Smallholders, tree surgeons and firewood cutters run mini excavators of 0.8 to 2 t. They need to pick up, carry and stack logs without a second person on the ground. They need a hydraulic log grapple that goes on in place of the bucket and runs from the machine's two-way auxiliary circuit. It does not have to slew; the driver turns the machine.

It works outdoors in mud, bark and rain, and is greased daily. Drivers will rake with it, push piles sideways and close it on stumps. Worn joints must be renewable without cutting or welding. A burst hose must not drop the log. About 500 will be made a year.

| Target or limit | Value |
|---|---|
| Bucket mount | two 25 mm pins, 90 mm apart; 100 mm between the ears |
| Pin keepers, each ear | two M8 bolts 28 mm apart, centred between the pins, 20 mm below them |
| Oil supply | 160 bar working, 200 bar at most, 20 l/min |
| Hose connection | ISO 7241-A, 1/4 inch plugs |
| Payload | 200 kg |
| Single logs held without rolling | 220 to 350 mm diameter |
| Opening between the tips | at least 500 mm |
| Closing force at the tips, each side, at 160 bar, over the whole travel | at least 3 kN |
| Full closing time | at most 1 s |
| Sideways push at one tip | 2 kN without lasting bend |
| One side stopped by a stump at 160 bar | still works afterwards |
| Size hanging, jaws in any position | 850 long, 450 wide, 800 mm high |
| Mass | at most 55 kg |

**Design reasoning**

**What really loads it**

The payload is the mild case. 200 kg is 2 kN, while the tips must close with 3 kN a side, and a driver can stop one jaw on a stump or slew the tips into a pile. So I size the jaws for the grip, the linkage for one stopped jaw, and the frame for sideways pushes. The payload sets how the oil is held.

**Holding a 220 mm log still**

Two jaws hinge 300 mm apart, and the log is pressed up against a guard under the frame, so it has three contacts and cannot roll. The tines have an inner radius of about 265 mm. If the tips met in the middle, the jaws would stop 36 degrees from the parked position, and the smallest log reaching the guard would be about 315 mm. That misses the 220 mm. The tips therefore pass each other: two tines on jaw A, 86 mm either side of centre, go between three on jaw B, at 0 and 157 mm. Their 50 mm faces clear each other by at least 21 mm. With 57 degrees of closing, the smallest log on the guard is 199 mm.

**One cylinder, and what keeps the jaws together**

A cylinder for each jaw would need two sets of hoses and would still let one jaw run ahead. I use one, floating between levers 75 mm long above the hinges. Pushing spreads the levers and closes the tines, so the full bore does the gripping.

The weakest point is fully closed, where the lever leans 48 degrees and its arm is 50 mm. The tips are 438 mm from the hinge.

- 40 mm bore: 20.1 kN x 50 / 438 = 2.3 kN. Too little.
- 63 mm bore: 3117 mm² x 140 mm at 20 l/min takes 1.3 s. Too slow.
- 50 mm bore: 31.4 kN, so 3.6 kN closed and 5.3 kN open, in 0.82 s.

Closing on the pull side of the 50 mm cylinder, with its 25 mm rod, would give 23.6 kN and only 2.7 kN at the tips.

The stroke is 140 mm and the pins close to 272 mm. That leaves 132 mm for eyes, cap, piston and gland, so I build the cylinder to suit: a honed S355 tube 60 over 50, a welded cap, a screwed gland, and a piston with its nut sunk into it.

A floating cylinder would let both jaws swing the same way. Gear sectors would need a 150 mm pitch radius at these centres and would fill with bark. Instead a bar runs diagonally from a crank below hinge A to one above hinge B, so the jaws must turn against each other. If one jaw is stopped, the bar carries the other jaw's torque: 31.4 kN x 74 / 50 = about 47 kN. Its 28 x 15 section sees 112 MPa. It sits between a far lever and a 10 mm lug, so its pins are in double shear.

**Jaws**

A tine must resist a sideways push as well as the grip. One 12 mm plate is floppy that way. Two 6 mm plates, 36 mm over their outsides and tied by the face strip, use the same plate area with up to 19 times the sideways stiffness, (36³ - 24³) / 12³. The strip is 4 mm thick and rolled, stitch welded along the arc and welded without a break at the tip.

Cross tubes of 36 and 32 mm, both with 4.5 mm walls, join the tines. Arms and levers carry the upper tube to a hinge sleeve. Jaw B's middle tine reaches the sleeve itself, so the upper tube is spared its torque. Both jaws share the same 380 mm tubes; on the narrow jaw they stick out as stubs.

**Frame**

The mount wants ears 100 mm apart, but sideways loads want the hinge bearings wide. Two 6 mm side plates, each bent twice, go from 100 mm over their outsides under the mount to 208 mm at the hinges. Two 8 mm cross webs brace them against sway. The guard is a 4 mm U, bolted on with four M8, and it ties the lower edges together. It comes off for access to the valve and hoses.

**Joints that can be renewed**

The hinges turn on 24.85 mm pins of hardened 42CrMo4 in hardened bushes pressed into the sleeves. The nut seats on the pin's shoulder, so tightening it cannot draw the side plates onto the jaw. In an ordinary grip the cylinder pins bend most. Taken as held at the lever plates, 80 mm apart, with the load over a 25 mm eye, they see 31.4 kN x (80/4 - 25/8) = 530 Nm, or 352 MPa of about 750. At 20 mm diameter and 200 bar it would be 844 MPa, so they are 25 mm too. Every joint has a grease nipple.

**Oil and hoses**

An overcentre valve hangs on the barrel, joined to the closing side by a steel pipe. No hose lies between it and the trapped oil, so a burst hose drops nothing. A 350 mm log wedges the jaws apart hardest. Without friction each jaw bears its 981 N on a face that presses 19.6 degrees below the horizontal, so with 981 / sin 19.6 = 2.92 kN, 258 mm from the hinge. The cylinder's arm is 70 mm there, so it holds with 2.92 x 258 / 70 = 10.8 kN, or 55 bar. The valve relieves prying at 210 bar. Opening at 20 l/min sends 20 x 1963 / 1473 = 26.7 l/min back through it, more than a 25 l/min valve is made for, so it is one rated for 30.

The barrel travels 70 mm, so two DN6 hoses lie in rolling loops inside the frame and end at bulkhead unions in the far side plate. A blocked opening line can reach 200 x 1963 / 1473 = 267 bar; hoses for 400 bar and ends for 315 bear that.

**Making and assembling 500 a year**

That volume does not carry dies or patterns for this many shapes. Plates are profile cut, nearly all from S355, and bent where needed, bosses and pins are turned, tubes are sawn, and frame and jaws are MAG welded. Holes are cut 0.3 mm over what is welded into them, so the parts locate each other. The pin bores of the hinges and levers are finished after welding, since the heat moves them; the ears are bored first and welded on over dummy pins.

Each jaw is threaded onto its sleeve and tubes from the middle outward, and each plate is welded before the next covers it. Frame, jaws, guard and link are painted with the bores masked; bushes and seals follow. The cylinder is pinned between the jaws, the link is fitted, and the frame is lowered over them. The hoses are already tight on their unions in the frame. After the shims and hinge pins their free ends are screwed to the valve, and the guard and couplers follow. Service runs the same way backwards.

**Check against the brief**

The model that follows still lacks the changes asked for below, to the upper tube, neck, tine tips, guard, hinge pins and hinge sleeves; all hold up its release.

- Bucket mount and keepers: met, with 25.4 mm holes at 90 mm, ears 100 mm apart and M8 threads at 28 mm.
- Supply and plugs: met for pressure and plugs. Flow: opening is to be tested; the valve's 30 l/min covers the 26.7 that come back. A block bigger than the 40 x 86 x 28 mm drawn may need more room above the guard.
- Payload: to be tested with a proof lift. By the sum above the oil holds it at 55 bar.
- Burst hose: to be tested. The valve's place leaves no hose on the trapped oil.
- Logs: met by geometry, from 199 mm; a 350 mm log also sits on the guard with the tips under it.
- Opening: met, 567 mm of at least 500.
- Tip force: to be measured. The worst end has 3.6 kN before friction, which may take no more than a sixth of it.
- Closing time: met, 0.82 s of at most 1.
- Size: met, 751 long, 380 wide and at most 688 mm high, within 850 x 450 x 800.
- Mass: my estimate is 42 kg, and a sum over the pieces comes nearer 48. Both are under 55; to be weighed.
- Sideways push: to be tested. I expect about 142 MPa in the frame.
- Stopped jaw: missed when the stump catches an outer tine of jaw B alone, since the upper tube's weld then bears 1.6 times the load that brings it to yield. A lone tip bends too, as worked out below, and so does jaw B's hinge pin, wherever the stump catches that jaw. Otherwise to be tested; I expect the tips to be left up to 2 mm off. With jaw B stopped, the pushes of cylinder, bar and stump add up on its hinge pin to as much as 31 + 47 + 11 = 89 kN. The bar runs 51 mm off centre, so some 56 kN of that falls on the far boss. Over the 24 mm between the middles of boss and bush this makes 56 x 24 = 1344 Nm, or 892 MPa of about 750, so the hinge pins must be made thicker.
- Renewable joints: missed at the hinge bushes, otherwise to be tested. The pins pull out, and the bushes of the cylinder and the bar press out. The hinge bushes need an expanding puller, but end 0.5 mm short of a shoulder that hides their inner ends; their seats must be bored deeper to let its lip in.
- Mud, rain and daily grease: to be tested. Paint, zinc and chrome guard most of the steel, but the joints have no seals, so the grease must keep the mud out.

Some places have little in hand. When two tines share the grip I expect 275 MPa at the tips, a margin of 1.3, and one tip alone on a stone bends, at 2 x 275 = 550 MPa. An outer tine of jaw B biting alone brings the upper tube's weld to yield at 200 bar. A log spread over the guard's floor takes it to about 353 MPa, which is all S355 has. Raking with more than about 3.3 kN yields a corner of the neck locally. A 2 t machine weighs about 20 kN and can pull harder than those 3.3 kN, so the raking that the brief expects is missed too. The log hangs from that weld and that neck, so the upper tube with its weld must be made stronger and the neck stiffened, until the hardest pull of a 2 t machine leaves them clear of yield, and so does a stump that stops a lone tine at 160 bar: with the other jaw's torque from the bar, that is 2 x 160 / 200 = 1.6 times the load that brings the weld to yield now. That pull and their sizes have to be worked out, within the 55 - 48 = 7 kg still in hand. The tips and the guard's floor stay open too. Both must be made thicker, within the same 7 kg, or of stronger steel, the tips until one alone can stop its jaw, which now means 4 x 275 = 1100 MPa. The driver's handbook says that it is not a ripper, but that excuses neither.

design.py (build123d, millimetres) builds the pieces and their assembly, and ends with product, the parts list, where each made piece names the folder of its shop programs. Its other words: bodies: what moves as one, the first standing still; joins: how the copies of a body hold; joints: a tree, each at 0 in the pose drawn; flexible: thin and springy; stops: copies that meet at the end of a range; loops: pins that close a linkage; cables: drawn only; order: each copy with the way it comes from, and how far; show: about six seconds of the product at work; stands: false if it is held, hung or bolted down; mounted: what a wall, door or bench holds; part_of: the larger machine; carries: the load of its use; yearly: how many are made in a year; spec: the ratings, loads, sizes and flows of such a product; drives: what moves each axis; tools: tool points with their payload. Part 1 of 2:

FILE: design.py
"""Hydraulic log grapple for mini excavators: two jaws, five tines, one floating cylinder and a timing link."""
import math

from build123d import *


def polar(r, angle, at=(0, 0)):
    return (at[0] + r * math.cos(math.radians(angle)), at[1] + r * math.sin(math.radians(angle)))


# Stock and fits
THIN, PLATE, THICK, HEAVY = 4, 6, 8, 12  # plate thicknesses
SLIP = 0.3  # a cut hole is so much wider than what is welded into it
SEAM = 0.1  # gap between the rolled strips and the plates that they are welded to
PRESS = 0.05  # a bush is so much larger than its H7 seat
FLOAT = 0.8  # end play of a pin between its retainers
EDGE, LEAD, THREAD_LEAD, RING_LEAD = 0.5, 1, 1.5, 0.3  # broken edges and lead-in chamfers
DRILL_POINT = 0.3  # of a 118 degree drill, in diameters
BOLT, BOLT_PITCH, BOLT_CORE, BOLT_CLEAR, BOLT_L = 8, 1.25, 6.8, 9, 20  # M8
INSERT_D, INSERT_SPIGOT, INSERT_SPIGOT_L, INSERT_COLLAR = 16, 12, 5.5, 6  # welded in behind each M8 bolt
WASHER_T, SPRING_T = 1.6, 2
PIVOT_NUT, PISTON_NUT = (30, 16.9, 22), (24, 14.1, 19.1)  # ISO 7040: across flats, hexagon's height, whole height
GREASE, GREASE_PITCH, GREASE_CORE = 6, 1, 5  # M6 for DIN 71412 nipples
PORT, PORT_PITCH, PORT_CORE = 13.16, 1.337, 11.8  # G 1/4, ISO 228

# Weld beads
RING_LEG, SEAM_LEG, BRACKET_LEG, BRACKET_WELD_L, GIRTH_CROWN = 5, 4, 7, 122, 1
STITCH_ARC, STITCHES, TIP_WELD_ARC = 9, (11, 38), 25  # degrees of the face strip; the tips are welded right through

# Jaw plates: places are (outward, up) from the jaw's pivot
PIVOT_X = 150
UPPER_AT, UPPER_D = (70, -32), 36
LOWER_AT, LOWER_D = (187, -240), 32
TUBE_L, TUBE_WALL = 380, 4.5
TINE_HEAD_R, TINE_SHOULDER, TINE_BACK = 35, (99, -42, 45), (18, -240, 200)
BELLY_AT, BELLY_R = (-105, -283), 269
TIP_R, TIP_ANGLE = 3, -31
TIP_ROUND = (*polar(BELLY_R + TIP_R, TIP_ANGLE, BELLY_AT), TIP_R)
FACE_W, FACE_FROM, FACE_TO = 50, -31.5, 47.5  # the face strip, in degrees about the belly's centre
FACE_R = BELLY_R - SEAM
TINE_W = 36
MIDDLE_HUB, MIDDLE_HOLLOW = (0, 0, 27), (2, -75, -45)  # the hollow passes the guard
TINES_A, TINES_B = (-86, 86), (-157, 0, 157)
ARM_R, ARM_CORNER = 29, (70, -2, 28)
ARM_HANG_AT, ARM_HANG_D = (33, -1), 6
LEVER_ARM, LEVER_LEAN = 75, 9
PIN_AT = polar(LEVER_ARM, 90 + LEVER_LEAN)
LEVER_GAP, LEVER_HEAD_R, LEVER_FOOT_R = 74, 26, 27
LEVER_SHOULDER, LEVER_BACK = (4, 65, 35), (-45, -35, 138)
TIE_AT, TIE_ANGLE, TIE_L = (51, 50), -49, 34
PIVOT_Z = TIP_R - TIP_ROUND[1]  # it stands on its tips

# Frame: heights are above the pivots
CHEEK_Y, NECK_Y, NECK_X, LOBE_R = 104, 50, 64, 30  # outer faces of the side plates
KNEE, SLOPE, BEND_R, BEND_K = 50, 38, 9, 0.43
BASE_UP, BASE_W = 152, 132
EAR_GAP, EAR_HOLE, EAR_PITCH = 100, 25.4, 90  # mini excavator bucket mount for 25 mm pins
EAR_MID, EAR_RISE, EAR_R, EAR_FOOT = 21, 48, 31, 62
EAR_DIP = (17.5, 315, -240)
KEEPER_PITCH, KEEPER_RISE = 28, 28
EAR_HOLES = [(EAR_MID + k * EAR_PITCH / 2, EAR_RISE) for k in (-1, 1)]
KEEPER_HOLES = [(EAR_MID + k * KEEPER_PITCH / 2, KEEPER_RISE) for k in (-1, 1)]
GUARD_X, GUARD_TOP, GUARD_DROP, GUARD_R, GUARD_CORNER, GUARD_K = 122, 10, 45, 8, 10, 0.43
GUARD_BOLT_X = 113
GUARD_PLAY = 0.5  # lets the guard slip over the coated frame; the bolts spring its flanges in
GUARD_Y = CHEEK_Y + GUARD_PLAY + THIN
CRANK_NOTCH = (76, 60, 57)  # depth, width and middle of the room for the lower crank
WEB_ARCH, WEB_FOOT, WEB_FOOT_W, WEB_SNIPE = (0, 72, -38), 39, 20, 5  # the cross webs
WEBS_X = (6, 54)  # they box the neck under the ears
UNIONS, UNION_NOTCH = ((-75, 8), (-14, 16)), 38  # bulkhead unions of the closing and the opening line, in the far side plate
UNION_AF, UNION_IN, UNION_L, UNION_THREAD, UNION_PITCH, UNION_NUT_AF, UNION_NUT_H = 27, 8, 28, 22, 1.5, 30, 8

# The side plate in the flat
BEND_L = math.radians(SLOPE) * (BEND_R + BEND_K * PLATE)
HALF_TURN = math.tan(math.radians(SLOPE / 2))
SKIRT_L = KNEE - (BEND_R + PLATE) * HALF_TURN
SLOPE_L = (CHEEK_Y - NECK_Y) / math.sin(math.radians(SLOPE)) - (2 * BEND_R + PLATE) * HALF_TURN
NECK_L = BASE_UP - KNEE - (CHEEK_Y - NECK_Y) / math.tan(math.radians(SLOPE)) - BEND_R * HALF_TURN
NECK_START = SKIRT_L + BEND_L + SLOPE_L

# Main pivots
MAIN_BORE, MAIN_PIN_D = 25, 24.85
BOSS_D, BOSS_SPIGOT, BOSS_L = 42, 36, 13
BOSS_Y = CHEEK_Y - PLATE + BOSS_L
MAIN_THREAD, MAIN_PITCH, MAIN_RELIEF, RELIEF_L, RELIEF_R = 20, 2.5, 16.4, 4, 1
MAIN_SHANK = 2 * BOSS_Y + FLOAT  # the nut seats on the pin's shoulder, so it cannot draw the side plates onto the jaw
MAIN_L = MAIN_SHANK + 25
MAIN_HEAD_AF, MAIN_HEAD_H = 32, 10
HEAD_SLOT, HEAD_SLOT_DEEP = MAIN_HEAD_AF + 0.5, 5  # keeps the pin from turning
NECKING_R = 1  # round grinding relief under the heads of the pins
CENTRE_D, DIMPLE_D = 4, 2  # mouths of the centre holes
BUSH_OD, BUSH_L, BUSH_FLANGE, BUSH_FLANGE_T, END_PLAY = 30, 30, 38, 2, 1
SHIM_D, SHIM_T = 35, 1  # DIN 988, chosen at assembly to suit the frame's width
SLEEVE_D, SLEEVE_BORE = 40, 26
SLEEVE_L = 2 * (CHEEK_Y - PLATE - SHIM_T - BUSH_FLANGE_T) - END_PLAY
SLEEVE_FLAT, SLEEVE_FLAT_W, SLEEVE_FLAT_ANGLE = 16.5, 28, 127  # from the nipple; passes the barrel when the jaws are shut
NIPPLE_SEAT_D, NIPPLE_SEAT, NIPPLE_ANGLE = 10, 19.2, 20

# Cylinder pins
PIN_BORE, PIN_D, PIN_L = 25, 24.85, 95
PIN_HEAD_D, PIN_CROWN_D, PIN_HEAD_H = 30, 19, 6
GREASE_WAY, GREASE_DEEP, GREASE_TAPPED, GREASE_LEAN = 3, 50, 9, 25
FLAG_R, FLAG_TAIL_R, FLAG_L, FLAG_ANGLE = 23, 10, 34, -38
FLAG_BOLT_AT = polar(FLAG_L, FLAG_ANGLE, PIN_AT)
LEVER_Y = LEVER_GAP / 2 + PLATE  # outer face
EYE_D, EYE_W, EYE_BORE, EYE_FLAT, EYE_PLAY = 50, 25, 30, 21, 1
HUB_D, HUB_SPIGOT, HUB_SPIGOT_L = 36, 31, 5.5
HUB_L = (LEVER_GAP - EYE_W - EYE_PLAY) / 2

# Timing link, outside the far levers; it bears the free jaw's whole torque when the other is stopped
CRANK, CRANK_R = 56, 30
CRANK_A, CRANK_B = -84, 136  # degrees: below pivot A, above pivot B
LEVER_HOLLOW = (-105, 28, -76)  # in lever A, for the cylinder's oil pipe
CRANK_A_AT, CRANK_B_AT = polar(CRANK, CRANK_A), polar(CRANK, CRANK_B)
LINK_RUN, LINK_RISE = 2 * PIVOT_X + CRANK_A_AT[0] + CRANK_B_AT[0], CRANK_B_AT[1] - CRANK_A_AT[1]
LINK_L = math.hypot(LINK_RUN, LINK_RISE)
LINK_W, LINK_T, LINK_EYE_R, LINK_BORE, LINK_BLEND, LINK_PLAY = 28, 15, 30, 30, 20, 1
LINK_Y = LEVER_Y + (LINK_PLAY + LINK_T) / 2
LUG_T, LUG_HUB_R, LUG_EYE_R, LUG_SLOT_DEEP = 10, 29, 26, 2.5  # the slot keeps the pin from turning
LUG_Y = LEVER_Y + LINK_PLAY + LINK_T  # inner face
LINK_PIN_D, LINK_HEAD_H = 24.85, 6
LINK_PIN_Y = LUG_Y + LUG_T - LUG_SLOT_DEEP  # under the head
CLIP_GROOVE, CLIP_SLOT, CLIP_T, CLIP_LAND = 23.9, 1.3, 1.2, 3  # DIN 471, 25 x 1.2
CLIP_AT = LINK_PIN_Y - LEVER_GAP / 2 + FLOAT
LINK_PIN_L = CLIP_AT + CLIP_SLOT + CLIP_LAND
LINK_GREASE_AT, LINK_GREASE_DEEP = LINK_PIN_Y - LINK_Y, 24

# Cylinder 50/25 x 140
BORE, BARREL_D, STROKE, CLOSED = 50, 60, 140, 272
ROD_D = 24.93  # 25 f7 once it has its 0.02 of chrome
SPAN = 2 * (PIVOT_X + PIN_AT[0])
EXTENDED = SPAN - CLOSED
PILOT_D, PILOT_L, PILOT_HOLE, PILOT_DEEP = 9.9, 2.5, 10, 3
ROD_BEVEL = 7  # reaches the pilot, so that the eye's weld fills the rod's section
CAP_L, CAP_FACE_D, CAP_CONE, CAP_SPIGOT_L, CAP_ROOM_D, CAP_FLOOR = 13, 44, 8, 7, 32, 8.5
SPIGOT_D, VEE_ROOT_D, VEE_W = 49.9, 51, 3  # the girth weld goes through the wall, with the cap's spigot as its backing
PISTON_D, PISTON_L, PISTON_STEP, STEP_D = 49.5, 31, 12, 44
PISTON_GUIDE, PISTON_SEAL = (47, 13.5, 21.5), (39, 23.5, 27.7)  # grooves: diameter, from, to; the seal's is ISO 7425-1
PISTON_RING = (21.2, 23, 25.7)  # inside the bore, which leaves the rod its whole shoulder
PISTON_BORE, NUT_ROOM_D, NUT_ROOM_L = 18, 36, 11
STEM_D, STEM_SEAT, STEM_RELIEF, STEM_L, STEM_THREAD, STEM_PITCH = 17.96, 16, 13, 41.5, 16, 2
STEM_CONE_ANGLE, STEM_CONE_R = 15, 2  # the piston's O-ring clears the thread and rides up this lead-in to its seat, ISO 3601-2
STEM_CONE_TOP = (STEM_D - STEM_THREAD) / 2 / math.tan(math.radians(STEM_CONE_ANGLE)) - STEM_SEAT
GLAND_L, GLAND_NOSE, GLAND_FLANGE, GLAND_BORE = 34, 4, 4, 25.4
GLAND_THREAD, GLAND_PITCH, GLAND_THREAD_L, THREAD_RELIEF = 54, 1.5, 12, 3
GLAND_RING, GLAND_GUIDE, GLAND_SEAL = (45.2, 6, 11.4), (28, 2, 12), (33, 14, 20)
GLAND_NECK_D, BARREL_CORE, BARREL_RELIEF, BARREL_LEAD = 51.6, 52.5, 54.4, 3.5
WIPER_D, WIPER_L, WIPER_SEAT, BACKUP_T = 35, 5, 11, 1.4  # the deep seat keeps the wiper's lip off the eye's weld
SPANNER_D, SPANNER_PCD, SPANNER_DEEP = 5, 44, 4
BARREL_L = CAP_SPIGOT_L + PISTON_L + STROKE + GLAND_L - GLAND_FLANGE
BARREL_S = EYE_FLAT + CAP_L  # stations along the cylinder, from the barrel's pin
PISTON_S = BARREL_S + CAP_SPIGOT_L + EXTENDED
GLAND_S = BARREL_S + BARREL_L + GLAND_FLANGE - GLAND_L
ROD_L = SPAN - EYE_FLAT - PISTON_S - PISTON_L
PIPE_S, PORT_S = 51, GLAND_S + 1.5  # the oil ways behind the piston and round the rod
PORT_BOSS_D, PORT_BOSS_L, PORT_SEAT_D, PORT_SEAT, OIL_WAY = 22, 14.5, 22.5, 27.5, 5
WORKING_BAR, MOST_BAR = 160, 200

# Hose fittings
SEAL_T, BANJO_T, BANJO_REACH, STUD_L, FITTING_AF, HOSE_D = 2.03, 14, 38, 12, 19, 13
ELBOW_D, ELBOW_FROM, ELBOW_REACH = 21, 14, 32
HOSE_SPLAY, HOSE_DROOPS = -10, (20, 18)  # degrees: the banjos on the valve turn to the near side, those on the unions downward
HOSE_LOOPS = ((((80, -14, -6), (1, 1.8, -0.3)), ((52, 62, -24), (-1.6, 1, 0))), (((100, -24, -6), (1, 3, -0.3)), ((78, 59, -9), (-1.2, 1, 0.2))))  # two places and headings of each

# Load-holding valve under the barrel: places are (station, y, height above the cylinder's axis)
VALVE_EYE_TOP = -PORT_SEAT - PORT_BOSS_L - SEAL_T
VALVE_ARM_Z, VALVE_ARM_W = VALVE_EYE_TOP - BANJO_T / 2, 24
VALVE_LOW, VALVE_HIGH = (114, -71, -62), (154, 15, -34)  # corners of its block
VALVE_S, VALVE_LANES, VALVE_WAY_Z, VALVE_BEND = 128, (-30, -58), -47, 5  # the ports of the closing and the opening line, underneath
CARTRIDGE_AF, CARTRIDGE_H, CARTRIDGE_CAP_D, CARTRIDGE_CAP_H = 22, 8, 14, 16
PIPE_D, PIPE_WALL, PIPE_R, PIPE_SEAT_D, PIPE_NUT_L = 10, 2, 20, 10.2, 15  # for a 10 L cutting ring, ISO 8434-1
PIPE_Y, PIPE_END = 58, (VALVE_S, VALVE_HIGH[1], VALVE_WAY_Z)
PIPE_RUN = math.hypot(VALVE_S - PIPE_S, VALVE_WAY_Z)

ON_BASE = (Align.CENTER, Align.CENTER, Align.MIN)
UNDER = (Align.CENTER, Align.CENTER, Align.MAX)


def tangent(a, b):
    """Direction in degrees of the outward normal of the straight from circle a to circle b."""
    run, rise = b[0] - a[0], b[1] - a[1]
    return math.degrees(math.atan2(rise, run) - math.acos(max(-1, min(1, (a[2] - b[2]) / math.hypot(run, rise)))))


def outline(*rounds):
    """A face whose edge runs anticlockwise round circles (x, y, r); r is 0 at a corner and negative in a hollow."""
    pairs = list(zip(rounds, rounds[1:] + rounds[:1]))
    with BuildSketch() as sketch:
        with BuildLine():
            for (before, a), (_, b) in zip(pairs[-1:] + pairs, pairs):
                come, go = tangent(before, a), tangent(a, b)
                if a[2]:
                    sweep = (go - come) % 360 - (360 if a[2] < 0 else 0)
                    ThreePointArc(*[polar(a[2], come + k * sweep, a) for k in (0, 0.5, 1)])
                if math.dist(polar(a[2], go, a), polar(b[2], go, b)) > 0.001:
                    Line(polar(a[2], go, a), polar(b[2], go, b))
        make_face()
    return sketch.sketch


def section(*points):
    """The half section of a turned piece, through points (diameter, z)."""
    with BuildSketch(Plane.XZ) as sketch:
        Polygon(*[(d / 2, z) for d, z in points], align=None)
    return sketch.sketch


def band(inner, outer, z0, z1):
    return section((inner, z0), (outer, z0), (outer, z1), (inner, z1))


def necking(d):
    """The section of the round relief in a shank of diameter d, under a head that ends at z = 0."""
    with BuildSketch(Plane.XZ) as sketch:
        with Locations((d / 2 + NECKING_R, NECKING_R)):
            SlotCenterToCenter(2 * NECKING_R, 2 * NECKING_R)
    return sketch.sketch


def relief(d, z0):
    """The section of a thread's relief of diameter d, with round corners."""
    with BuildSketch(Plane.XZ) as sketch:
        with Locations((d / 2, z0)):
            RectangleRounded(d, RELIEF_L, RELIEF_R, align=(Align.MIN, Align.MIN))
    return sketch.sketch


def turned(*points):
    with BuildPart() as part:
        revolve(section(*points), Axis.Z)
    return part.part


def radial(x, z=0):
    """Where a feature stands that points along x, out of a piece turned about z."""
    return Location(Plane((x, 0, z), (0, 1, 0), (1, 0, 0)))


def rims(part, *places):
    """The round edges about z at places (diameter, z)."""
    return [e for e in part.edges().filter_by(GeomType.CIRCLE) if any(abs(2 * e.radius - d) < 0.005 and (e.arc_center - Vector(0, 0, z)).length < 0.005 for d, z in places)]


def crown(af, z0, z1, top=True, bottom=True):
    """The section that leaves the 30 degree chamfers on a hexagon."""
    wide, drop = af * 1.2, af * 0.1 * math.tan(math.radians(30))
    return section((0, z0), *([(af - 0.02, z0), (wide, z0 + drop)] if bottom else [(wide, z0)]), *([(wide, z1 - drop), (af - 0.02, z1)] if top else [(wide, z1)]), (0, z1))


def hexagon(af, z0, z1, **ends):
    with BuildPart() as head:
        with BuildSketch(Plane.XY.offset(z0)):
            RegularPolygon(af / 2, 6, major_radius=False)
        extrude(amount=z1 - z0)
        revolve(crown(af, z0, z1, **ends), Axis.Z, mode=Mode.INTERSECT)
    return head.part


# ---------------------------------------------------------------- frame

def make_ear():
    with BuildPart() as ear:
        extrude(outline((-EAR_FOOT, 0, 0), (EAR_FOOT, 0, 0), (*EAR_HOLES[1], EAR_R), EAR_DIP, (EAR_R - EAR_FOOT, EAR_RISE, EAR_R)), THICK, dir=(0, 0, 1))
        with Locations(*EAR_HOLES):
            Hole(EAR_HOLE / 2)
        with Locations(*KEEPER_HOLES):  # for the keeper bolts of the carrier's pins
            Hole(BOLT / 2)
    return ear.part


def make_bracket_base():
    with BuildPart() as base:
        with BuildSketch():
            RectangleRounded(2 * NECK_X, BASE_W, 2)
        extrude(amount=HEAVY)
    return base.part


def flank(flat_y):
    """Half the length of the side plate, so far above the pivots in the flat."""
    normal = math.radians(tangent((PIVOT_X, 0, LOBE_R), (NECK_X, NECK_START, 0)))
    return NECK_X + max(NECK_START - flat_y, 0) * math.tan(normal)


def side_plate(unions):
    """Its outer face lies on z = 0; it is cranked inward to the neck."""
    knee = Axis((0, SKIRT_L, PLATE + BEND_R), (1, 0, 0))
    slope = Plane(knee.position).rotated((SLOPE, 0, 0)).offset(-PLATE - BEND_R)
    throat = Axis(slope.from_local_coords((0, SLOPE_L, -BEND_R)), (1, 0, 0))
    neck = Plane(throat.position).offset(BEND_R)
    with BuildPart() as plate:
        extrude(outline((-PIVOT_X, 0, LOBE_R), (PIVOT_X, 0, LOBE_R), (flank(SKIRT_L), SKIRT_L, 0), (-flank(SKIRT_L), SKIRT_L, 0)), PLATE, dir=(0, 0, 1))
        loft([(Plane.XZ.offset(-SKIRT_L) * Pos(0, PLATE / 2) * Face.make_rect(2 * flank(SKIRT_L + k / 4 * BEND_L), PLATE)).rotate(knee, k / 4 * SLOPE) for k in range(5)])
        with BuildSketch(slope):
            wide = flank(SKIRT_L + BEND_L)
            Polygon((-wide, 0), (wide, 0), (NECK_X, SLOPE_L), (-NECK_X, SLOPE_L), align=None)
        extrude(amount=PLATE)
        with BuildSketch(Plane.XZ.offset(-neck.origin.Y)):
            with Locations((0, neck.origin.Z + PLATE / 2)):
                Rectangle(2 * NECK_X, PLATE)
        revolve(axis=throat, revolution_arc=SLOPE)
        with BuildSketch(neck):
            Rectangle(2 * NECK_X, NECK_L, align=(Align.CENTER, Align.MIN))
        extrude(amount=PLATE)
        with GridLocations(2 * PIVOT_X, 0, 2, 1):
            Hole((BOSS_SPIGOT + SLIP) / 2)
        with GridLocations(2 * GUARD_BOLT_X, 0, 2, 1):
            Hole((INSERT_SPIGOT + SLIP) / 2)
        if unions:
            with Locations(*UNIONS):
                Hole((UNION_THREAD + SLIP) / 2)
    return plate.part


def make_side_plate():
    return side_plate(unions=False)


def make_hose_side_plate():
    return side_plate(unions=True)


def make_cross_web():
    skirt = CHEEK_Y - PLATE
    half = [(skirt - WEB_FOOT_W, WEB_FOOT, 0), (skirt, WEB_FOOT, 0), (skirt - BEND_R, SKIRT_L, BEND_R), (NECK_Y + BEND_R, BASE_UP - NECK_L, -BEND_R - PLATE), (NECK_Y - PLATE, BASE_UP, 0)]
    with BuildPart() as web:  # braces the side plates against sway and sets their distance
        extrude(outline(*half, *[(-x, y, r) for x, y, r in reversed(half)], WEB_ARCH), THICK, dir=(0, 0, 1))
        chamfer(web.edges().filter_by(Axis.Z).group_by(Axis.Y)[-1], WEB_SNIPE)
    return web.part


def make_pivot_boss():
    with BuildPart() as boss:
        revolve(section((MAIN_BORE, 0), (BOSS_SPIGOT, 0), (BOSS_SPIGOT, PLATE), (BOSS_D, PLATE), (BOSS_D, BOSS_L), (MAIN_BORE, BOSS_L)), Axis.Z)
        chamfer(rims(boss, (BOSS_SPIGOT, 0), (MAIN_BORE, 0), (MAIN_BORE, BOSS_L)), EDGE)
        chamfer(rims(boss, (BOSS_D, BOSS_L)), LEAD)
    return boss.part


def make_head_boss():
    end = BOSS_L + HEAD_SLOT_DEEP
    with BuildPart() as boss:  # the far boss, whose slot takes two flats of the pin's head
        revolve(section((MAIN_BORE, 0), (BOSS_SPIGOT, 0), (BOSS_SPIGOT, PLATE), (BOSS_D, PLATE), (BOSS_D, end), (MAIN_BORE, end)), Axis.Z)
        chamfer(rims(boss, (BOSS_D, end)), LEAD)
        with Locations((0, 0, BOSS_L)):
            Box(2 * BOSS_D, HEAD_SLOT, HEAD_SLOT_DEEP, align=ON_BASE, mode=Mode.SUBTRACT)
        chamfer(rims(boss, (BOSS_SPIGOT, 0), (MAIN_BORE, 0), (MAIN_BORE, BOSS_L)), EDGE)
    return boss.part


def make_weld_insert():
    with BuildPart() as insert:  # tapped M8 right through
        revolve(section((BOLT, -INSERT_SPIGOT_L), (INSERT_SPIGOT, -INSERT_SPIGOT_L), (INSERT_SPIGOT, 0), (INSERT_D, 0), (INSERT_D, INSERT_COLLAR), (BOLT, INSERT_COLLAR)), Axis.Z)
        chamfer(rims(insert, (INSERT_SPIGOT, -INSERT_SPIGOT_L), (INSERT_D, INSERT_COLLAR)), EDGE)
    return insert.part


def make_belly_guard():
    high = GUARD_DROP + GUARD_TOP
    with BuildPart() as guard:  # the log is clamped against it, and it ties the side plates together
        with BuildSketch(Plane.YZ):
            with Locations((0, high)):
                RectangleRounded(2 * GUARD_Y, 2 * high, GUARD_R + THIN)
                RectangleRounded(2 * (GUARD_Y - THIN), 2 * (high - THIN), GUARD_R, mode=Mode.SUBTRACT)
            Rectangle(2 * GUARD_Y, high, align=(Align.CENTER, Align.MIN), mode=Mode.INTERSECT)
        extrude(amount=GUARD_X, both=True)
        fillet(guard.edges().filter_by(Axis.Y).group_by(Axis.Z)[-1], GUARD_CORNER)
        with BuildSketch(Plane.XZ):
            with Locations((-GUARD_BOLT_X, GUARD_DROP), (GUARD_BOLT_X, GUARD_DROP)):
                Circle(BOLT_CLEAR / 2)
        extrude(amount=GUARD_Y, both=True, mode=Mode.SUBTRACT)
        with BuildSketch(Plane.XZ):  # the far flange passes the unions' nuts
            with Locations(*[(x, GUARD_DROP + z) for x, z in UNIONS]):
                Circle(UNION_NOTCH / 2)
        extrude(amount=-GUARD_Y, mode=Mode.SUBTRACT)
        with BuildSketch():  # the lower crank dips through the floor as the jaws close
            with Locations((-GUARD_X, CRANK_NOTCH[2])):
                SlotOverall(2 * CRANK_NOTCH[0], CRANK_NOTCH[1])
        extrude(amount=THIN, mode=Mode.SUBTRACT)
    return guard.part


# ---------------------------------------------------------------- jaws

def tine_plate(*hub):
    with BuildPart() as tine:
        extrude(outline(*hub, (*UPPER_AT, TINE_HEAD_R), (*BELLY_AT, -BELLY_R), TIP_ROUND, TINE_BACK, TINE_SHOULDER), PLATE, dir=(0, 0, 1))
        with Locations(UPPER_AT):
            Hole((UPPER_D + SLIP) / 2)
        with Locations(LOWER_AT):
            Hole((LOWER_D + SLIP) / 2)
    return tine.part


def make_tine_plate():
    return tine_plate()


def make_middle_plate():
    with BuildPart() as tine:  # the middle tine reaches the pivot sleeve, which spares the upper tube its torque
        add(tine_plate(MIDDLE_HUB, MIDDLE_HOLLOW))
        Hole((SLEEVE_D + SLIP) / 2)
    return tine.part


def make_tine_face():
    with BuildPart() as strip:
        revolve(band(2 * (FACE_R - THIN), 2 * FACE_R, 0, FACE_W), Axis.Z, FACE_TO - FACE_FROM)
    return strip.part


def cross_tube(d):
    bore = d - 2 * TUBE_WALL
    with BuildPart() as tube:
        revolve(band(bore, d, -TUBE_L / 2, TUBE_L / 2), Axis.Z)
        chamfer(rims(tube, (d, -TUBE_L / 2), (d, TUBE_L / 2)), EDGE)
    return tube.part


def make_upper_tube():
    return cross_tube(UPPER_D)


def make_lower_tube():
    return cross_tube(LOWER_D)


def make_arm():
    with BuildPart() as arm:
        extrude(outline((0, 0, ARM_R), (*UPPER_AT, ARM_CORNER[2]), ARM_CORNER), THICK, dir=(0, 0, 1))
        Hole((SLEEVE_D + SLIP) / 2)
        with Locations(UPPER_AT):
            Hole((UPPER_D + SLIP) / 2)
        with Locations(ARM_HANG_AT):
            Hole(ARM_HANG_D / 2)
    return arm.part


def lever(hole_at, hole_d, *hub):
    """hub: the rounds of its edge from the head down to the foot."""
    with BuildPart() as plate:
        extrude(outline(*hub, (*UPPER_AT, LEVER_FOOT_R), LEVER_BACK, LEVER_SHOULDER, (*PIN_AT, LEVER_HEAD_R)), PLATE, dir=(0, 0, 1))
        Hole((SLEEVE_D + SLIP) / 2)
        with Locations(UPPER_AT):
            Hole((UPPER_D + SLIP) / 2)
        with Locations(PIN_AT):
            Hole((HUB_SPIGOT + SLIP) / 2)
        with Locations(hole_at):
            Hole(hole_d / 2)
    return plate.part


def make_near_lever():
    return lever(FLAG_BOLT_AT, INSERT_SPIGOT + SLIP, (0, 0, ARM_R))


def make_lever_a():
    return lever(CRANK_A_AT, PIN_BORE, LEVER_HOLLOW, (0, 0, ARM_R), (*CRANK_A_AT, CRANK_R))  # the far lever, with the timing link's crank


def make_lever_b():
    return lever(CRANK_B_AT, PIN_BORE, (*CRANK_B_AT, CRANK_R), (0, 0, ARM_R))


def make_lever_tie():
    with BuildPart() as tie:
        with BuildSketch():
            RectangleRounded(TIE_L, LEVER_GAP, 1)
        extrude(amount=PLATE)
    return tie.part


def make_lever_boss():
    with BuildPart() as boss:
        revolve(section((PIN_BORE, -HUB_SPIGOT_L), (HUB_SPIGOT, -HUB_SPIGOT_L), (HUB_SPIGOT, 0), (HUB_D, 0), (HUB_D, HUB_L), (PIN_BORE, HUB_L)), Axis.Z)
        chamfer(rims(boss, (HUB_SPIGOT, -HUB_SPIGOT_L), (PIN_BORE, -HUB_SPIGOT_L), (PIN_BORE, HUB_L)), EDGE)
        chamfer(rims(boss, (HUB_D, HUB_L)), LEAD)
    return boss.part


def make_pivot_sleeve():
    end = SLEEVE_L / 2
    with BuildPart() as sleeve:
        revolve(band(SLEEVE_BORE, SLEEVE_D, -end, end), Axis.Z)
        for way in (-1, 1):  # H7 seats of the bushes
            revolve(band(0, BUSH_OD, way * (end - BUSH_L), way * end), Axis.Z, mode=Mode.SUBTRACT)
        chamfer(rims(sleeve, *[(d, z) for d in (SLEEVE_D, BUSH_OD) for z in (-end, end)]), LEAD)
        with Locations(radial(NIPPLE_SEAT)):
            Cylinder(NIPPLE_SEAT_D / 2, SLEEVE_D, align=ON_BASE, mode=Mode.SUBTRACT)
            Cylinder(GREASE / 2, NIPPLE_SEAT, align=UNDER, mode=Mode.SUBTRACT)
        with PolarLocations(SLEEVE_FLAT, 1, SLEEVE_FLAT_ANGLE):
            Box(SLEEVE_D, SLEEVE_D, SLEEVE_FLAT_W, align=(Align.MIN, Align.CENTER, Align.CENTER), mode=Mode.SUBTRACT)
    return sleeve.part


def make_main_pin():
    with BuildPart() as pin:
        revolve(section((0, 0), (MAIN_PIN_D, 0), (MAIN_PIN_D, MAIN_SHANK), (MAIN_THREAD, MAIN_SHANK), (MAIN_THREAD, MAIN_L), (0, MAIN_L)), Axis.Z)
        chamfer(rims(pin, (MAIN_PIN_D, MAIN_SHANK)), EDGE)
        chamfer(rims(pin, (MAIN_THREAD, MAIN_L)), THREAD_LEAD)
        revolve(relief(MAIN_RELIEF, MAIN_SHANK), Axis.Z, mode=Mode.SUBTRACT)
        revolve(necking(MAIN_PIN_D), Axis.Z, mode=Mode.SUBTRACT)
        add(hexagon(MAIN_HEAD_AF, -MAIN_HEAD_H, 0, top=False))
        revolve(section((0, MAIN_L), (CENTRE_D, MAIN_L), (0, MAIN_L - CENTRE_D / 2 * math.sqrt(3))), Axis.Z, mode=Mode.SUBTRACT)
    return pin.part


def grease_way(mouth, deep):
    """The section of a hole that is drilled down from z = mouth and tapped for a nipple."""
    floor, tapped = mouth - deep, mouth - GREASE_TAPPED
    return section((0, floor - DRILL_POINT * GREASE_CORE), (GREASE_CORE, floor), (GREASE_CORE, tapped), (GREASE, tapped), (GREASE, mouth - EDGE * math.sqrt(3)), (GREASE + 2 * EDGE, mouth), (0, mouth))


def make_cylinder_pin():
    with BuildPart() as pin:
        revolve(section((0, -PIN_HEAD_H), (PIN_CROWN_D, -PIN_HEAD_H), (PIN_HEAD_D, -LEAD), (PIN_HEAD_D, 0), (PIN_D, 0), (PIN_D, PIN_L), (0, PIN_L)), Axis.Z)
        chamfer(rims(pin, (PIN_D, PIN_L)), LEAD)
        revolve(necking(PIN_D), Axis.Z, mode=Mode.SUBTRACT)
        revolve(section((0, -PIN_HEAD_H), (DIMPLE_D, -PIN_HEAD_H), (0, DIMPLE_D / 2 - PIN_HEAD_H)), Axis.Z, mode=Mode.SUBTRACT)
        revolve(grease_way(PIN_L, GREASE_DEEP), Axis.Z, mode=Mode.SUBTRACT)
        with Locations(radial(0, PLATE + LEVER_Y)):  # grease comes out on the neutral axis at half stroke
            Cylinder(GREASE_WAY / 2, PIN_D, align=ON_BASE, mode=Mode.SUBTRACT)
    return pin.part


def make_pin_flag():
    with BuildPart() as flag:
        extrude(outline((0, 0, FLAG_R), (FLAG_L, 0, FLAG_TAIL_R)), PLATE, dir=(0, 0, 1))
        Hole((PIN_D + SLIP) / 2)
        with Locations((FLAG_L, 0)):
            Hole(BOLT_CLEAR / 2)
    return flag.part


# ---------------------------------------------------------------- timing link

def make_link_lug():
    with BuildPart() as lug:
        extrude(outline((0, 0, LUG_HUB_R), (CRANK, 0, LUG_EYE_R)), LUG_T, dir=(0, 0, 1))
        Hole((SLEEVE_D + SLIP) / 2)
        with Locations((CRANK, 0, LUG_T)):
            Hole(PIN_BORE / 2)
            Box(HEAD_SLOT, 2 * LUG_HUB_R, LUG_SLOT_DEEP, align=UNDER, mode=Mode.SUBTRACT)
    return lug.part


def make_timing_link():
    with BuildPart() as link:
        with BuildSketch() as bar:
            Rectangle(LINK_L, LINK_W, align=(Align.MIN, Align.CENTER))
            with Locations((0, 0), (LINK_L, 0)):
                Circle(LINK_EYE_R)
            fillet(bar.vertices().filter_by(lambda v: abs(abs(v.Y) - LINK_W / 2) < 0.01), LINK_BLEND)
        extrude(amount=LINK_T)
        with Locations((0, 0), (LINK_L, 0)):
            Hole(LINK_BORE / 2)
    return link.part


def make_link_pin():
    with BuildPart() as pin:
        Cylinder(LINK_PIN_D / 2, LINK_PIN_L, align=ON_BASE)
        chamfer(rims(pin, (LINK_PIN_D, LINK_PIN_L)), LEAD)
        revolve(band(CLIP_GROOVE, LINK_BORE, CLIP_AT, CLIP_AT + CLIP_SLOT), Axis.Z, mode=Mode.SUBTRACT)
        revolve(necking(LINK_PIN_D), Axis.Z, mode=Mode.SUBTRACT)
        add(hexagon(MAIN_HEAD_AF, -LINK_HEAD_H, 0, top=False))
        revolve(mirror(grease_way(LINK_HEAD_H, LINK_GREASE_DEEP), Plane.XY, mode=Mode.PRIVATE), Axis.Z, mode=Mode.SUBTRACT)
        with Locations(radial(0, LINK_GREASE_AT)):
            Cylinder(GREASE_WAY / 2, LINK_PIN_D, align=ON_BASE, mode=Mode.SUBTRACT)
    return pin.part


# ---------------------------------------------------------------- cylinder

def make_cylinder_eye():
    with BuildPart() as eye:
        revolve(band(EYE_BORE, EYE_D, -EYE_W / 2, EYE_W / 2), Axis.Z)
        chamfer(eye.edges().filter_by(GeomType.CIRCLE), LEAD)
        split(bisect_by=Plane.YZ.offset(EYE_FLAT), keep=Keep.BOTTOM)
        with Locations(radial(EYE_FLAT)):  # takes the pilot of the cap or the rod
            Cylinder(PILOT_HOLE / 2, PILOT_DEEP, align=UNDER, mode=Mode.SUBTRACT)
    return eye.part


def make_barrel_cap():
    end = CAP_L + CAP_SPIGOT_L
    with BuildPart() as cap:
        revolve(section((0, -PILOT_L), (PILOT_D, -PILOT_L), (PILOT_D, 0), (CAP_FACE_D, 0), (BARREL_D, CAP_CONE), (BARREL_D, CAP_L - VEE_W), (VEE_ROOT_D, CAP_L), (SPIGOT_D, CAP_L), (SPIGOT_D, end), (0, end)), Axis.Z)
        chamfer(rims(cap, (PILOT_D, -PILOT_L), (SPIGOT_D, end)), EDGE)
        revolve(band(0, CAP_ROOM_D, CAP_FLOOR, end), Axis.Z, mode=Mode.SUBTRACT)  # room for the piston's nut
    return cap.part


def make_barrel():
    thread = BARREL_L - GLAND_THREAD_L
    runout = thread - THREAD_RELIEF
    with BuildPart() as barrel:
        revolve(section((BORE, 0), (VEE_ROOT_D, 0), (BARREL_D, VEE_W), (BARREL_D, BARREL_L), (BORE, BARREL_L)), Axis.Z)
        chamfer(rims(barrel, (BARREL_D, BARREL_L)), EDGE)
        revolve(section((0, runout - BARREL_LEAD), (BORE, runout - BARREL_LEAD), (BARREL_CORE, runout), (BARREL_RELIEF, runout), (BARREL_RELIEF, thread), (GLAND_THREAD, thread), (GLAND_THREAD, BARREL_L), (0, BARREL_L)), Axis.Z, mode=Mode.SUBTRACT)
        for s, d, turn in ((PIPE_S, PIPE_SEAT_D, 0), (PORT_S, PORT_SEAT_D, -90)):  # the pipe on the far side, the boss underneath
            with Locations(Rot(0, 0, turn) * radial(PORT_SEAT, s - BARREL_S)):
                Cylinder(d / 2, BARREL_D, align=ON_BASE, mode=Mode.SUBTRACT)
                Cylinder(OIL_WAY / 2, PORT_SEAT, align=UNDER, mode=Mode.SUBTRACT)
    return barrel.part


def make_oil_pipe():
    with BuildPart() as pipe:  # from the barrel's cap end to the valve
        with BuildLine() as way:
            FilletPolyline((0, PORT_SEAT), (0, PIPE_Y), (PIPE_RUN, PIPE_Y), (PIPE_RUN, PIPE_END[1]), radius=PIPE_R)
        with BuildSketch(Plane.XZ.offset(-PORT_SEAT)):
            Circle(PIPE_D / 2)
            Circle(PIPE_D / 2 - PIPE_WALL, mode=Mode.SUBTRACT)
        sweep(path=way.line)
    return pipe.part


def make_port_boss():
    with BuildPart() as boss:  # tapped G 1/4
        revolve(band(PORT, PORT_BOSS_D, 0, PORT_BOSS_L), Axis.Z)
        chamfer(rims(boss, (PORT_BOSS_D, 0), (PORT_BOSS_D, PORT_BOSS_L)), EDGE)
    return boss.part


def make_piston_rod():
    with BuildPart() as rod:
        revolve(section((0, -STEM_L), (STEM_THREAD, -STEM_L), (STEM_THREAD, -STEM_SEAT), (STEM_D, STEM_CONE_TOP), (STEM_D, 0), (ROD_D, 0), (ROD_D, ROD_L), (PILOT_D, ROD_L), (PILOT_D, ROD_L + PILOT_L), (0, ROD_L + PILOT_L)), Axis.Z)
        fillet(rims(rod, (STEM_D, STEM_CONE_TOP)), STEM_CONE_R)
        chamfer(rims(rod, (STEM_THREAD, -STEM_L)), THREAD_LEAD)
        chamfer(rims(rod, (ROD_D, ROD_L)), ROD_BEVEL)
        chamfer(rims(rod, (ROD_D, 0), (PILOT_D, ROD_L + PILOT_L)), RING_LEAD)
        revolve(relief(STEM_RELIEF, -STEM_SEAT - RELIEF_L), Axis.Z, mode=Mode.SUBTRACT)
        revolve(section((0, -STEM_L), (CENTRE_D, -STEM_L), (0, CENTRE_D / 2 * math.sqrt(3) - STEM_L)), Axis.Z, mode=Mode.SUBTRACT)
    return rod.part


def make_piston():
    with BuildPart() as piston:
        revolve(section((PISTON_BORE, 0), (STEP_D, 0), (STEP_D, PISTON_STEP), (PISTON_D, PISTON_STEP), (PISTON_D, PISTON_L), (PISTON_BORE, PISTON_L)), Axis.Z)
        chamfer(rims(piston, (STEP_D, 0), (PISTON_D, PISTON_STEP), (PISTON_D, PISTON_L)), EDGE)
        chamfer(rims(piston, (PISTON_BORE, PISTON_L)), RING_LEAD)
        for d, z0, z1 in (PISTON_GUIDE, PISTON_SEAL):
            revolve(band(d, BORE, z0, z1), Axis.Z, mode=Mode.SUBTRACT)
        for d, z0, z1 in (PISTON_RING, (NUT_ROOM_D, 0, NUT_ROOM_L)):
            revolve(band(0, d, z0, z1), Axis.Z, mode=Mode.SUBTRACT)
    return piston.part


def make_gland():
    flange = GLAND_L - GLAND_FLANGE
    thread = flange - GLAND_THREAD_L
    with BuildPart() as gland:
        revolve(section((GLAND_BORE, 0), (STEP_D, 0), (STEP_D, GLAND_NOSE), (SPIGOT_D, GLAND_NOSE), (SPIGOT_D, thread), (GLAND_THREAD, thread), (GLAND_THREAD, flange), (BARREL_D, flange), (BARREL_D, GLAND_L), (GLAND_BORE, GLAND_L)), Axis.Z)
        chamfer(rims(gland, (STEP_D, 0), (SPIGOT_D, GLAND_NOSE), (GLAND_BORE, 0)), EDGE)
        chamfer(rims(gland, (GLAND_THREAD, thread), (BARREL_D, GLAND_L)), LEAD)
        for d, z0, z1 in (GLAND_RING, (GLAND_NECK_D, flange - THREAD_RELIEF, flange)):
            revolve(band(d, BARREL_D, z0, z1), Axis.Z, mode=Mode.SUBTRACT)
        for d, z0, z1 in (GLAND_GUIDE, GLAND_SEAL, (WIPER_D, GLAND_L - WIPER_SEAT, GLAND_L)):
            revolve(band(0, d, z0, z1), Axis.Z, mode=Mode.SUBTRACT)
        chamfer(rims(gland, (WIPER_D, GLAND_L)), EDGE)
        with Locations((0, 0, GLAND_L)):
            with PolarLocations(SPANNER_PCD / 2, 2):  # for a face spanner
                add(turned((0, -SPANNER_DEEP - DRILL_POINT * SPANNER_D), (SPANNER_D, -SPANNER_DEEP), (SPANNER_D, 0), (0, 0)), mode=Mode.SUBTRACT)
    return gland.part


# ---------------------------------------------------------------- weld beads

def bead(leg, x=0):
    """The section of a mitre fillet weld in the corner at (x, 0)."""
    return section((2 * x, 0), (2 * (x + leg), 0), (2 * x, leg))


def round_weld(leg, r, arc=360):
    with BuildPart() as weld:
        revolve(bead(leg, r).rotate(Axis.Z, -arc / 2), Axis.Z, arc)
    return weld.part


def straight_weld(leg, length):
    with BuildPart() as weld:
        extrude(bead(leg), length / 2, both=True)
    return weld.part


def make_upper_weld():
    return round_weld(RING_LEG, UPPER_D / 2)


def make_lower_weld():
    return round_weld(RING_LEG, LOWER_D / 2)


def make_pivot_weld():
    return round_weld(RING_LEG, BOSS_D / 2)


def make_hub_weld():
    return round_weld(SEAM_LEG, HUB_D / 2)


def make_stitch_weld():
    return round_weld(SEAM_LEG, FACE_R, STITCH_ARC)


def make_tip_weld():
    return round_weld(SEAM_LEG, FACE_R, TIP_WELD_ARC)


def make_tie_weld():
    return straight_weld(SEAM_LEG, TIE_L - 2)


def make_bracket_weld():
    return straight_weld(BRACKET_LEG, BRACKET_WELD_L)


def make_girth_weld():
    with BuildPart() as weld:
        with BuildSketch(Plane.XZ):
            with BuildLine():
                Polyline((BARREL_D / 2, -VEE_W), (VEE_ROOT_D / 2, 0), (BARREL_D / 2, VEE_W))
                ThreePointArc((BARREL_D / 2, VEE_W), (BARREL_D / 2 + GIRTH_CROWN, 0), (BARREL_D / 2, -VEE_W))
            make_face()
        revolve(axis=Axis.Z)
    return weld.part


def make_rod_weld():
    return turned((ROD_D - 2 * ROD_BEVEL, 0), (ROD_D, 0), (ROD_D, ROD_BEVEL))


# ---------------------------------------------------------------- bought parts

def split_ring(inner, outer, length, gap):
    with BuildPart() as ring:
        revolve(band(inner, outer, 0, length), Axis.Z)
        Box(outer, gap, length, align=(Align.MIN, Align.CENTER, Align.MIN), mode=Mode.SUBTRACT)
    return ring.part


def o_ring(bore, cord):
    with BuildPart() as ring:
        Torus((bore + cord) / 2, cord / 2)
    return ring.part


def lock_nut(d, af, hex_h, high):
    with BuildPart() as nut:
        add(hexagon(af, 0, hex_h))
        Cylinder(0.47 * af, high, align=ON_BASE)
        fillet(rims(nut, (0.94 * af, high)), 0.07 * af)
        Hole(d / 2)
    return nut.part


def make_pivot_nut():
    return lock_nut(MAIN_THREAD, *PIVOT_NUT)


def make_piston_nut():
    return lock_nut(STEM_THREAD, *PISTON_NUT)


def make_bolt():
    with BuildPart() as bolt:
        add(hexagon(13, 0, 5.3))
        Cylinder(BOLT / 2, BOLT_L, align=UNDER)
        chamfer(rims(bolt, (BOLT, -BOLT_L)), 0.6)
    return bolt.part


def make_washer():
    return turned((8.4, 0), (16, 0), (16, WASHER_T), (8.4, WASHER_T))


def make_spring_washer():
    return split_ring(8.1, 14.8, SPRING_T, 0.5)


def make_pivot_bush():
    return turned((MAIN_BORE, 1 - BUSH_L), (MAIN_BORE + 1, 1 - BUSH_L - EDGE), (BUSH_OD - 1, 1 - BUSH_L - EDGE), (BUSH_OD + PRESS, 2 - BUSH_L), (BUSH_OD + PRESS, 0), (BUSH_FLANGE, 0), (BUSH_FLANGE, BUSH_FLANGE_T), (MAIN_BORE + 2, BUSH_FLANGE_T), (MAIN_BORE, BUSH_FLANGE_T - 1))


def plain_bush(bore, seat, length):
    with BuildPart() as bush:
        revolve(band(bore, seat + PRESS, -length / 2, length / 2), Axis.Z)
        chamfer(bush.edges().filter_by(GeomType.CIRCLE), 0.4)
    return bush.part


def make_eye_bush():
    return plain_bush(PIN_BORE, EYE_BORE, EYE_W)


def make_link_bush():
    return plain_bush(PIN_BORE, LINK_BORE, LINK_T)


def make_shim():
    return turned((MAIN_BORE, 0), (SHIM_D, 0), (SHIM_D, SHIM_T), (MAIN_BORE, SHIM_T))


def make_circlip():
    r, lug, gap = CLIP_GROOVE / 2, 4.4, 4.2
    with BuildPart() as clip:
        with BuildSketch():
            with Locations((0, 0.6)):
                Circle(r + 2.4)
            with Locations((0, -0.6 * r)):
                Rectangle(gap + 2 * lug, r + lug, align=(Align.CENTER, Align.MAX))
            Circle(r + lug, mode=Mode.INTERSECT)
            Circle(r, mode=Mode.SUBTRACT)
            Rectangle(gap, r + 2 * lug, align=(Align.CENTER, Align.MAX), mode=Mode.SUBTRACT)
            with Locations((-(gap + lug) / 2, -r - 1.4), ((gap + lug) / 2, -r - 1.4)):
                Circle(1, mode=Mode.SUBTRACT)
        extrude(amount=CLIP_T)
    return clip.part


def make_grease_nipple():
    with BuildPart() as nipple:
        revolve(section((2.5, 3), (2.5, -5.5), (GREASE - 1.2, -5.5), (GREASE, -4.9), (GREASE, 3), (4.9, 4.4), (4.9, 5.8), (6.5, 6.8), (6.5, 7.9), (3.2, 10.5), (0, 10.5), (0, 3)), Axis.Z)
        with BuildSketch():
            RegularPolygon(3.5, 6, major_radius=False)
            Circle(1.25, mode=Mode.SUBTRACT)
        extrude(amount=3)
    return nipple.part


def make_piston_seal():
    d = PISTON_SEAL[0]
    return turned((d, 0.1), (BORE - 1, 0.1), (BORE + 1.4, 1.5), (BORE + 1.4, 2.7), (BORE - 1, 4.1), (d, 4.1))


def make_piston_guide():
    return split_ring(PISTON_GUIDE[0], BORE - 0.04, PISTON_GUIDE[2] - PISTON_GUIDE[1] - 0.2, 2)


def make_rod_guide():
    return split_ring(25, GLAND_GUIDE[0], GLAND_GUIDE[2] - GLAND_GUIDE[1] - 0.2, 2)


def make_backup_ring():
    return split_ring(GLAND_RING[0], SPIGOT_D, BACKUP_T, 0.3)


def make_gland_o_ring():
    return o_ring(45, 3)


def make_piston_o_ring():
    return o_ring(17.5, 2)


def make_rod_seal():
    return turned((29, 2.7), (27.4, 5), (25.6, 5), (24.1, 4.1), (25.4, 2), (25.4, 0), (32.6, 0), (32.6, 2), (33.9, 4.1), (32.4, 5), (30.6, 5))


def make_wiper():
    d = WIPER_D + PRESS  # its steel case and its lip are one solid
    return turned((28, 0), (d, 0), (d, WIPER_L), (29, WIPER_L), (25.8, WIPER_L + 3), (24.3, WIPER_L + 2.6), (28, 2))


def make_seal_ring():
    return turned((16.2, 0), (20.57, 0), (20.57, SEAL_T), (16.2, SEAL_T))

def make_seal_lip():
    return turned((13.74, 0.6), (14.35, -0.3), (14.96, -0.3), (16.18, 0), (16.18, SEAL_T), (14.96, SEAL_T + 0.3), (14.35, SEAL_T + 0.3), (13.74, SEAL_T - 0.6))


def banjo_bore():
    """The section of a banjo's eye, with the groove in which the oil passes round the bolt."""
    bore, groove, land = PORT + 0.2, 17, 3.5
    return section((0, 0), (bore, 0), (bore, land), (groove, land), (groove, BANJO_T - land), (bore, BANJO_T - land), (bore, BANJO_T), (0, BANJO_T))


def make_banjo():
    with BuildPart() as banjo:
        Cylinder(11, BANJO_T, align=ON_BASE)
        with Locations(radial(0, BANJO_T / 2)):
            Cylinder(4.5, BANJO_REACH, align=ON_BASE)
            with Locations((0, 0, 14)):  # the crimped ferrule
                Cylinder(8, BANJO_REACH - 14, align=ON_BASE)
            Cylinder(OIL_WAY / 2, BANJO_REACH, align=ON_BASE, mode=Mode.SUBTRACT)
        revolve(banjo_bore(), Axis.Z, mode=Mode.SUBTRACT)
    return banjo.part


def make_banjo_bolt():
    long = SEAL_T + BANJO_T + STUD_L
    with BuildPart() as bolt:
        add(hexagon(FITTING_AF, 1, 6.5, bottom=False))
        revolve(section((0, 1), (21, 1), (21, 0), (PORT, 0), (PORT, 1 - long), (PORT - 2, -long), (7, -long), (7, -5), (0, -5)), Axis.Z)
        with Locations(radial(0, -SEAL_T - BANJO_T / 2)):
            Cylinder(OIL_WAY / 2, 2 * PORT, mode=Mode.SUBTRACT)
    return bolt.part


def make_union():
    with BuildPart() as union:  # tapped G 1/4 from both ends
        add(hexagon(UNION_AF, -UNION_IN, 0, top=False))
        Cylinder(UNION_THREAD / 2, UNION_L - UNION_IN, align=ON_BASE)
        chamfer(rims(union, (UNION_THREAD, UNION_L - UNION_IN)), EDGE)
        Hole(PORT / 2)
    return union.part


def make_union_nut():
    with BuildPart() as nut:
        add(hexagon(UNION_NUT_AF, 0, UNION_NUT_H))
        Hole(UNION_THREAD / 2)
    return nut.part


def make_elbow():
    with BuildPart() as elbow:  # a banjo, so that it seals face to face in any direction
        Cylinder(11, BANJO_T, align=ON_BASE)
        with Locations(radial(ELBOW_REACH, BANJO_T / 2)):
            Cylinder(6, ELBOW_REACH, align=UNDER)
            Cylinder(ELBOW_D / 2, ELBOW_REACH - ELBOW_FROM, align=UNDER)
            Cylinder(PORT / 2, STUD_L + 1, align=UNDER, mode=Mode.SUBTRACT)
            Cylinder(OIL_WAY / 2, ELBOW_REACH, align=UNDER, mode=Mode.SUBTRACT)
        revolve(banjo_bore(), Axis.Z, mode=Mode.SUBTRACT)
    return elbow.part


def make_holding_valve():
    (s0, y0, z0), (s1, y1, z1) = VALVE_LOW, VALVE_HIGH
    closing, opening = VALVE_LANES
    pilot = s1 - 2 * VALVE_BEND
    ways = ([(VALVE_S, closing, z0), (VALVE_S, closing, VALVE_WAY_Z), PIPE_END],
            [(VALVE_S, opening, z0), (VALVE_S, opening, VALVE_WAY_Z), (pilot, opening, VALVE_WAY_Z), (pilot, 0, VALVE_ARM_Z), (PORT_S, 0, VALVE_ARM_Z)])
    with BuildPart() as valve:  # drawn with its ways open, without the cartridge's poppet and pilot piston
        with Locations(VALVE_LOW):
            Box(s1 - s0, y1 - y0, z1 - z0, align=Align.MIN)
        chamfer(valve.edges(), LEAD)
        with BuildSketch(Plane.XY.offset(VALVE_EYE_TOP)):  # the banjo eye that it hangs on
            SlotCenterPoint((s1, 0), (PORT_S, 0), VALVE_ARM_W)
            Rectangle(2 * pilot, 2 * VALVE_ARM_W, mode=Mode.SUBTRACT)
        extrude(amount=-BANJO_T)
        with Locations(Plane((s0, closing / 2, (z0 + z1) / 2), (0, 1, 0), (-1, 0, 0))):
            add(hexagon(CARTRIDGE_AF, 0, CARTRIDGE_H, bottom=False))
            Cylinder(CARTRIDGE_CAP_D / 2, CARTRIDGE_H + CARTRIDGE_CAP_H, align=ON_BASE)
        with Locations(Plane(PIPE_END, (1, 0, 0), (0, 1, 0))):  # the cutting ring's nut
            add(hexagon(FITTING_AF, 0, PIPE_NUT_L, bottom=False))
            Cylinder(PIPE_D / 2, PIPE_NUT_L, align=ON_BASE, mode=Mode.SUBTRACT)
        with Locations(*[way[0] for way in ways]):
            Cylinder(PORT / 2, STUD_L, align=ON_BASE, mode=Mode.SUBTRACT)
        with Locations((PORT_S, 0, VALVE_EYE_TOP - BANJO_T)):
            add(revolve(banjo_bore(), Axis.Z, mode=Mode.PRIVATE), mode=Mode.SUBTRACT)
        for way in ways:
            with BuildLine() as line:
                FilletPolyline(*way, radius=VALVE_BEND)
            with BuildSketch(Plane(way[0])):
                Circle(OIL_WAY / 2)
            sweep(path=line.line, mode=Mode.SUBTRACT)
    return valve.part


def make_coupler():
    with BuildPart() as plug:  # ISO 7241-A, 1/4 inch; drawn as coupled, without its poppet
        add(hexagon(FITTING_AF, 1, 15, bottom=False))
        revolve(section((0, -STUD_L), (PORT - 2, -STUD_L), (PORT, 1 - STUD_L), (PORT, 0), (21, 0), (21, 1), (11.4, 1), (11.4, 20.3), (14.2, 21.5), (14.2, 22.7), (11.8, 23.9), (11.8, 32.2), (10.8, 32.7), (0, 32.7)), Axis.Z)
        Hole(3.2)
    return plug.part


# ---------------------------------------------------------------- places

A, B = JAWS = -1, 1  # the two-tine jaw is on the left, the three-tine jaw on the right
NEAR, FAR = SIDES = -1, 1


def point(jaw, at=(0, 0), y=0):
    return (jaw * (PIVOT_X + at[0]), y, PIVOT_Z + at[1])


def on_jaw(jaw, y, thick=0, at=(0, 0), turn=0):
    """For a piece drawn in the jaw's plane, with the middle of its thickness at y."""
    return Location(Plane(point(jaw, at, y + jaw * thick / 2), (jaw, 0, 0), (0, -jaw, 0))) * Rot(0, 0, turn)


def across(at, way, turn=0):
    """For a piece whose z points to the near or the far side; its x is turned from upright."""
    return Location(Plane(at, (0, 0, 1), (0, way, 0))) * Rot(0, 0, turn)


def facing(jaw, at, y, way, angle=0):
    """For a piece on a jaw whose z points to the near or the far side; its x lies at this angle in the jaw's plane."""
    outward, rise = polar(1, angle)
    return Location(Plane(point(jaw, at, y), (jaw * outward, 0, rise), (0, way, 0)))


def on_cylinder(s, way=1):
    return Location(Plane((s - SPAN / 2, 0, PIVOT_Z + PIN_AT[1]), (0, 1, 0), (way, 0, 0)))


def up(z):
    return Pos(0, 0, z)


def copies(name, *numbers):
    return [f"{name}-{n}" for n in numbers]


CYLINDER = Pos(-SPAN / 2, 0, PIVOT_Z + PIN_AT[1])
CRANKS = ((A, CRANK_A_AT, CRANK_A), (B, CRANK_B_AT, CRANK_B))
TINES = [(jaw, y) for jaw, ys in zip(JAWS, (TINES_A, TINES_B)) for y in ys]
TINE_SIDES = dict(zip(copies("Tine plate", *range(1, 7)) + copies("Middle plate", 1, 2) + copies("Tine plate", 7, 8), [(jaw, y, side) for jaw, y in TINES for side in SIDES]))
LEVERS = dict(zip(("Near lever-1", "Lever A-1", "Near lever-2", "Lever B-1"), [(jaw, side) for jaw in JAWS for side in SIDES]))
ARMS = dict(zip(copies("Arm", 1, 2, 3, 4), [(jaw, y) for jaw in JAWS for y in TINES_A]))
TIES = [on_jaw(jaw, 0, at=TIE_AT, turn=TIE_ANGLE) * Rot(90, 0, 0) for jaw in JAWS]
BOLT_SEATS = [across(point(jaw, FLAG_BOLT_AT, -LEVER_Y - PLATE), NEAR, 15) for jaw in JAWS] + [across((x, way * GUARD_Y, PIVOT_Z), way, 30) for way in SIDES for x in (-GUARD_BOLT_X, GUARD_BOLT_X)]
INSERTS = [across(point(jaw, FLAG_BOLT_AT, -LEVER_GAP / 2), FAR) for jaw in JAWS] + [across((x, way * (CHEEK_Y - PLATE), PIVOT_Z), -way) for way in SIDES for x in (-GUARD_BOLT_X, GUARD_BOLT_X)]
VALVE_PORTS = [CYLINDER * Pos(VALVE_S, y, VALVE_LOW[2]) * Rot(0, 0, HOSE_SPLAY) * Rot(180, 0, 0) for y in VALVE_LANES]
INNER_PORTS = [across((x, CHEEK_Y - PLATE - UNION_IN, PIVOT_Z + z), NEAR, -90 - droop) for (x, z), droop in zip(UNIONS, HOSE_DROOPS)]
OUTER_PORTS = [across((x, CHEEK_Y - PLATE - UNION_IN + UNION_L, PIVOT_Z + z), FAR) for x, z in UNIONS]
BARREL_PORT = CYLINDER * Pos(PORT_S, 0, -PORT_SEAT - PORT_BOSS_L) * Rot(180, 0, 0)
ELBOW_PORTS = [p * radial(ELBOW_REACH, SEAL_T + BANJO_T / 2) for p in OUTER_PORTS]
BANJO_PORTS = [*VALVE_PORTS, *INNER_PORTS, BARREL_PORT, *OUTER_PORTS]
BANJOS = [p * up(SEAL_T) for p in VALVE_PORTS + INNER_PORTS]
SEALS = [q for p in BANJO_PORTS for q in (p, p * up(SEAL_T + BANJO_T))] + ELBOW_PORTS
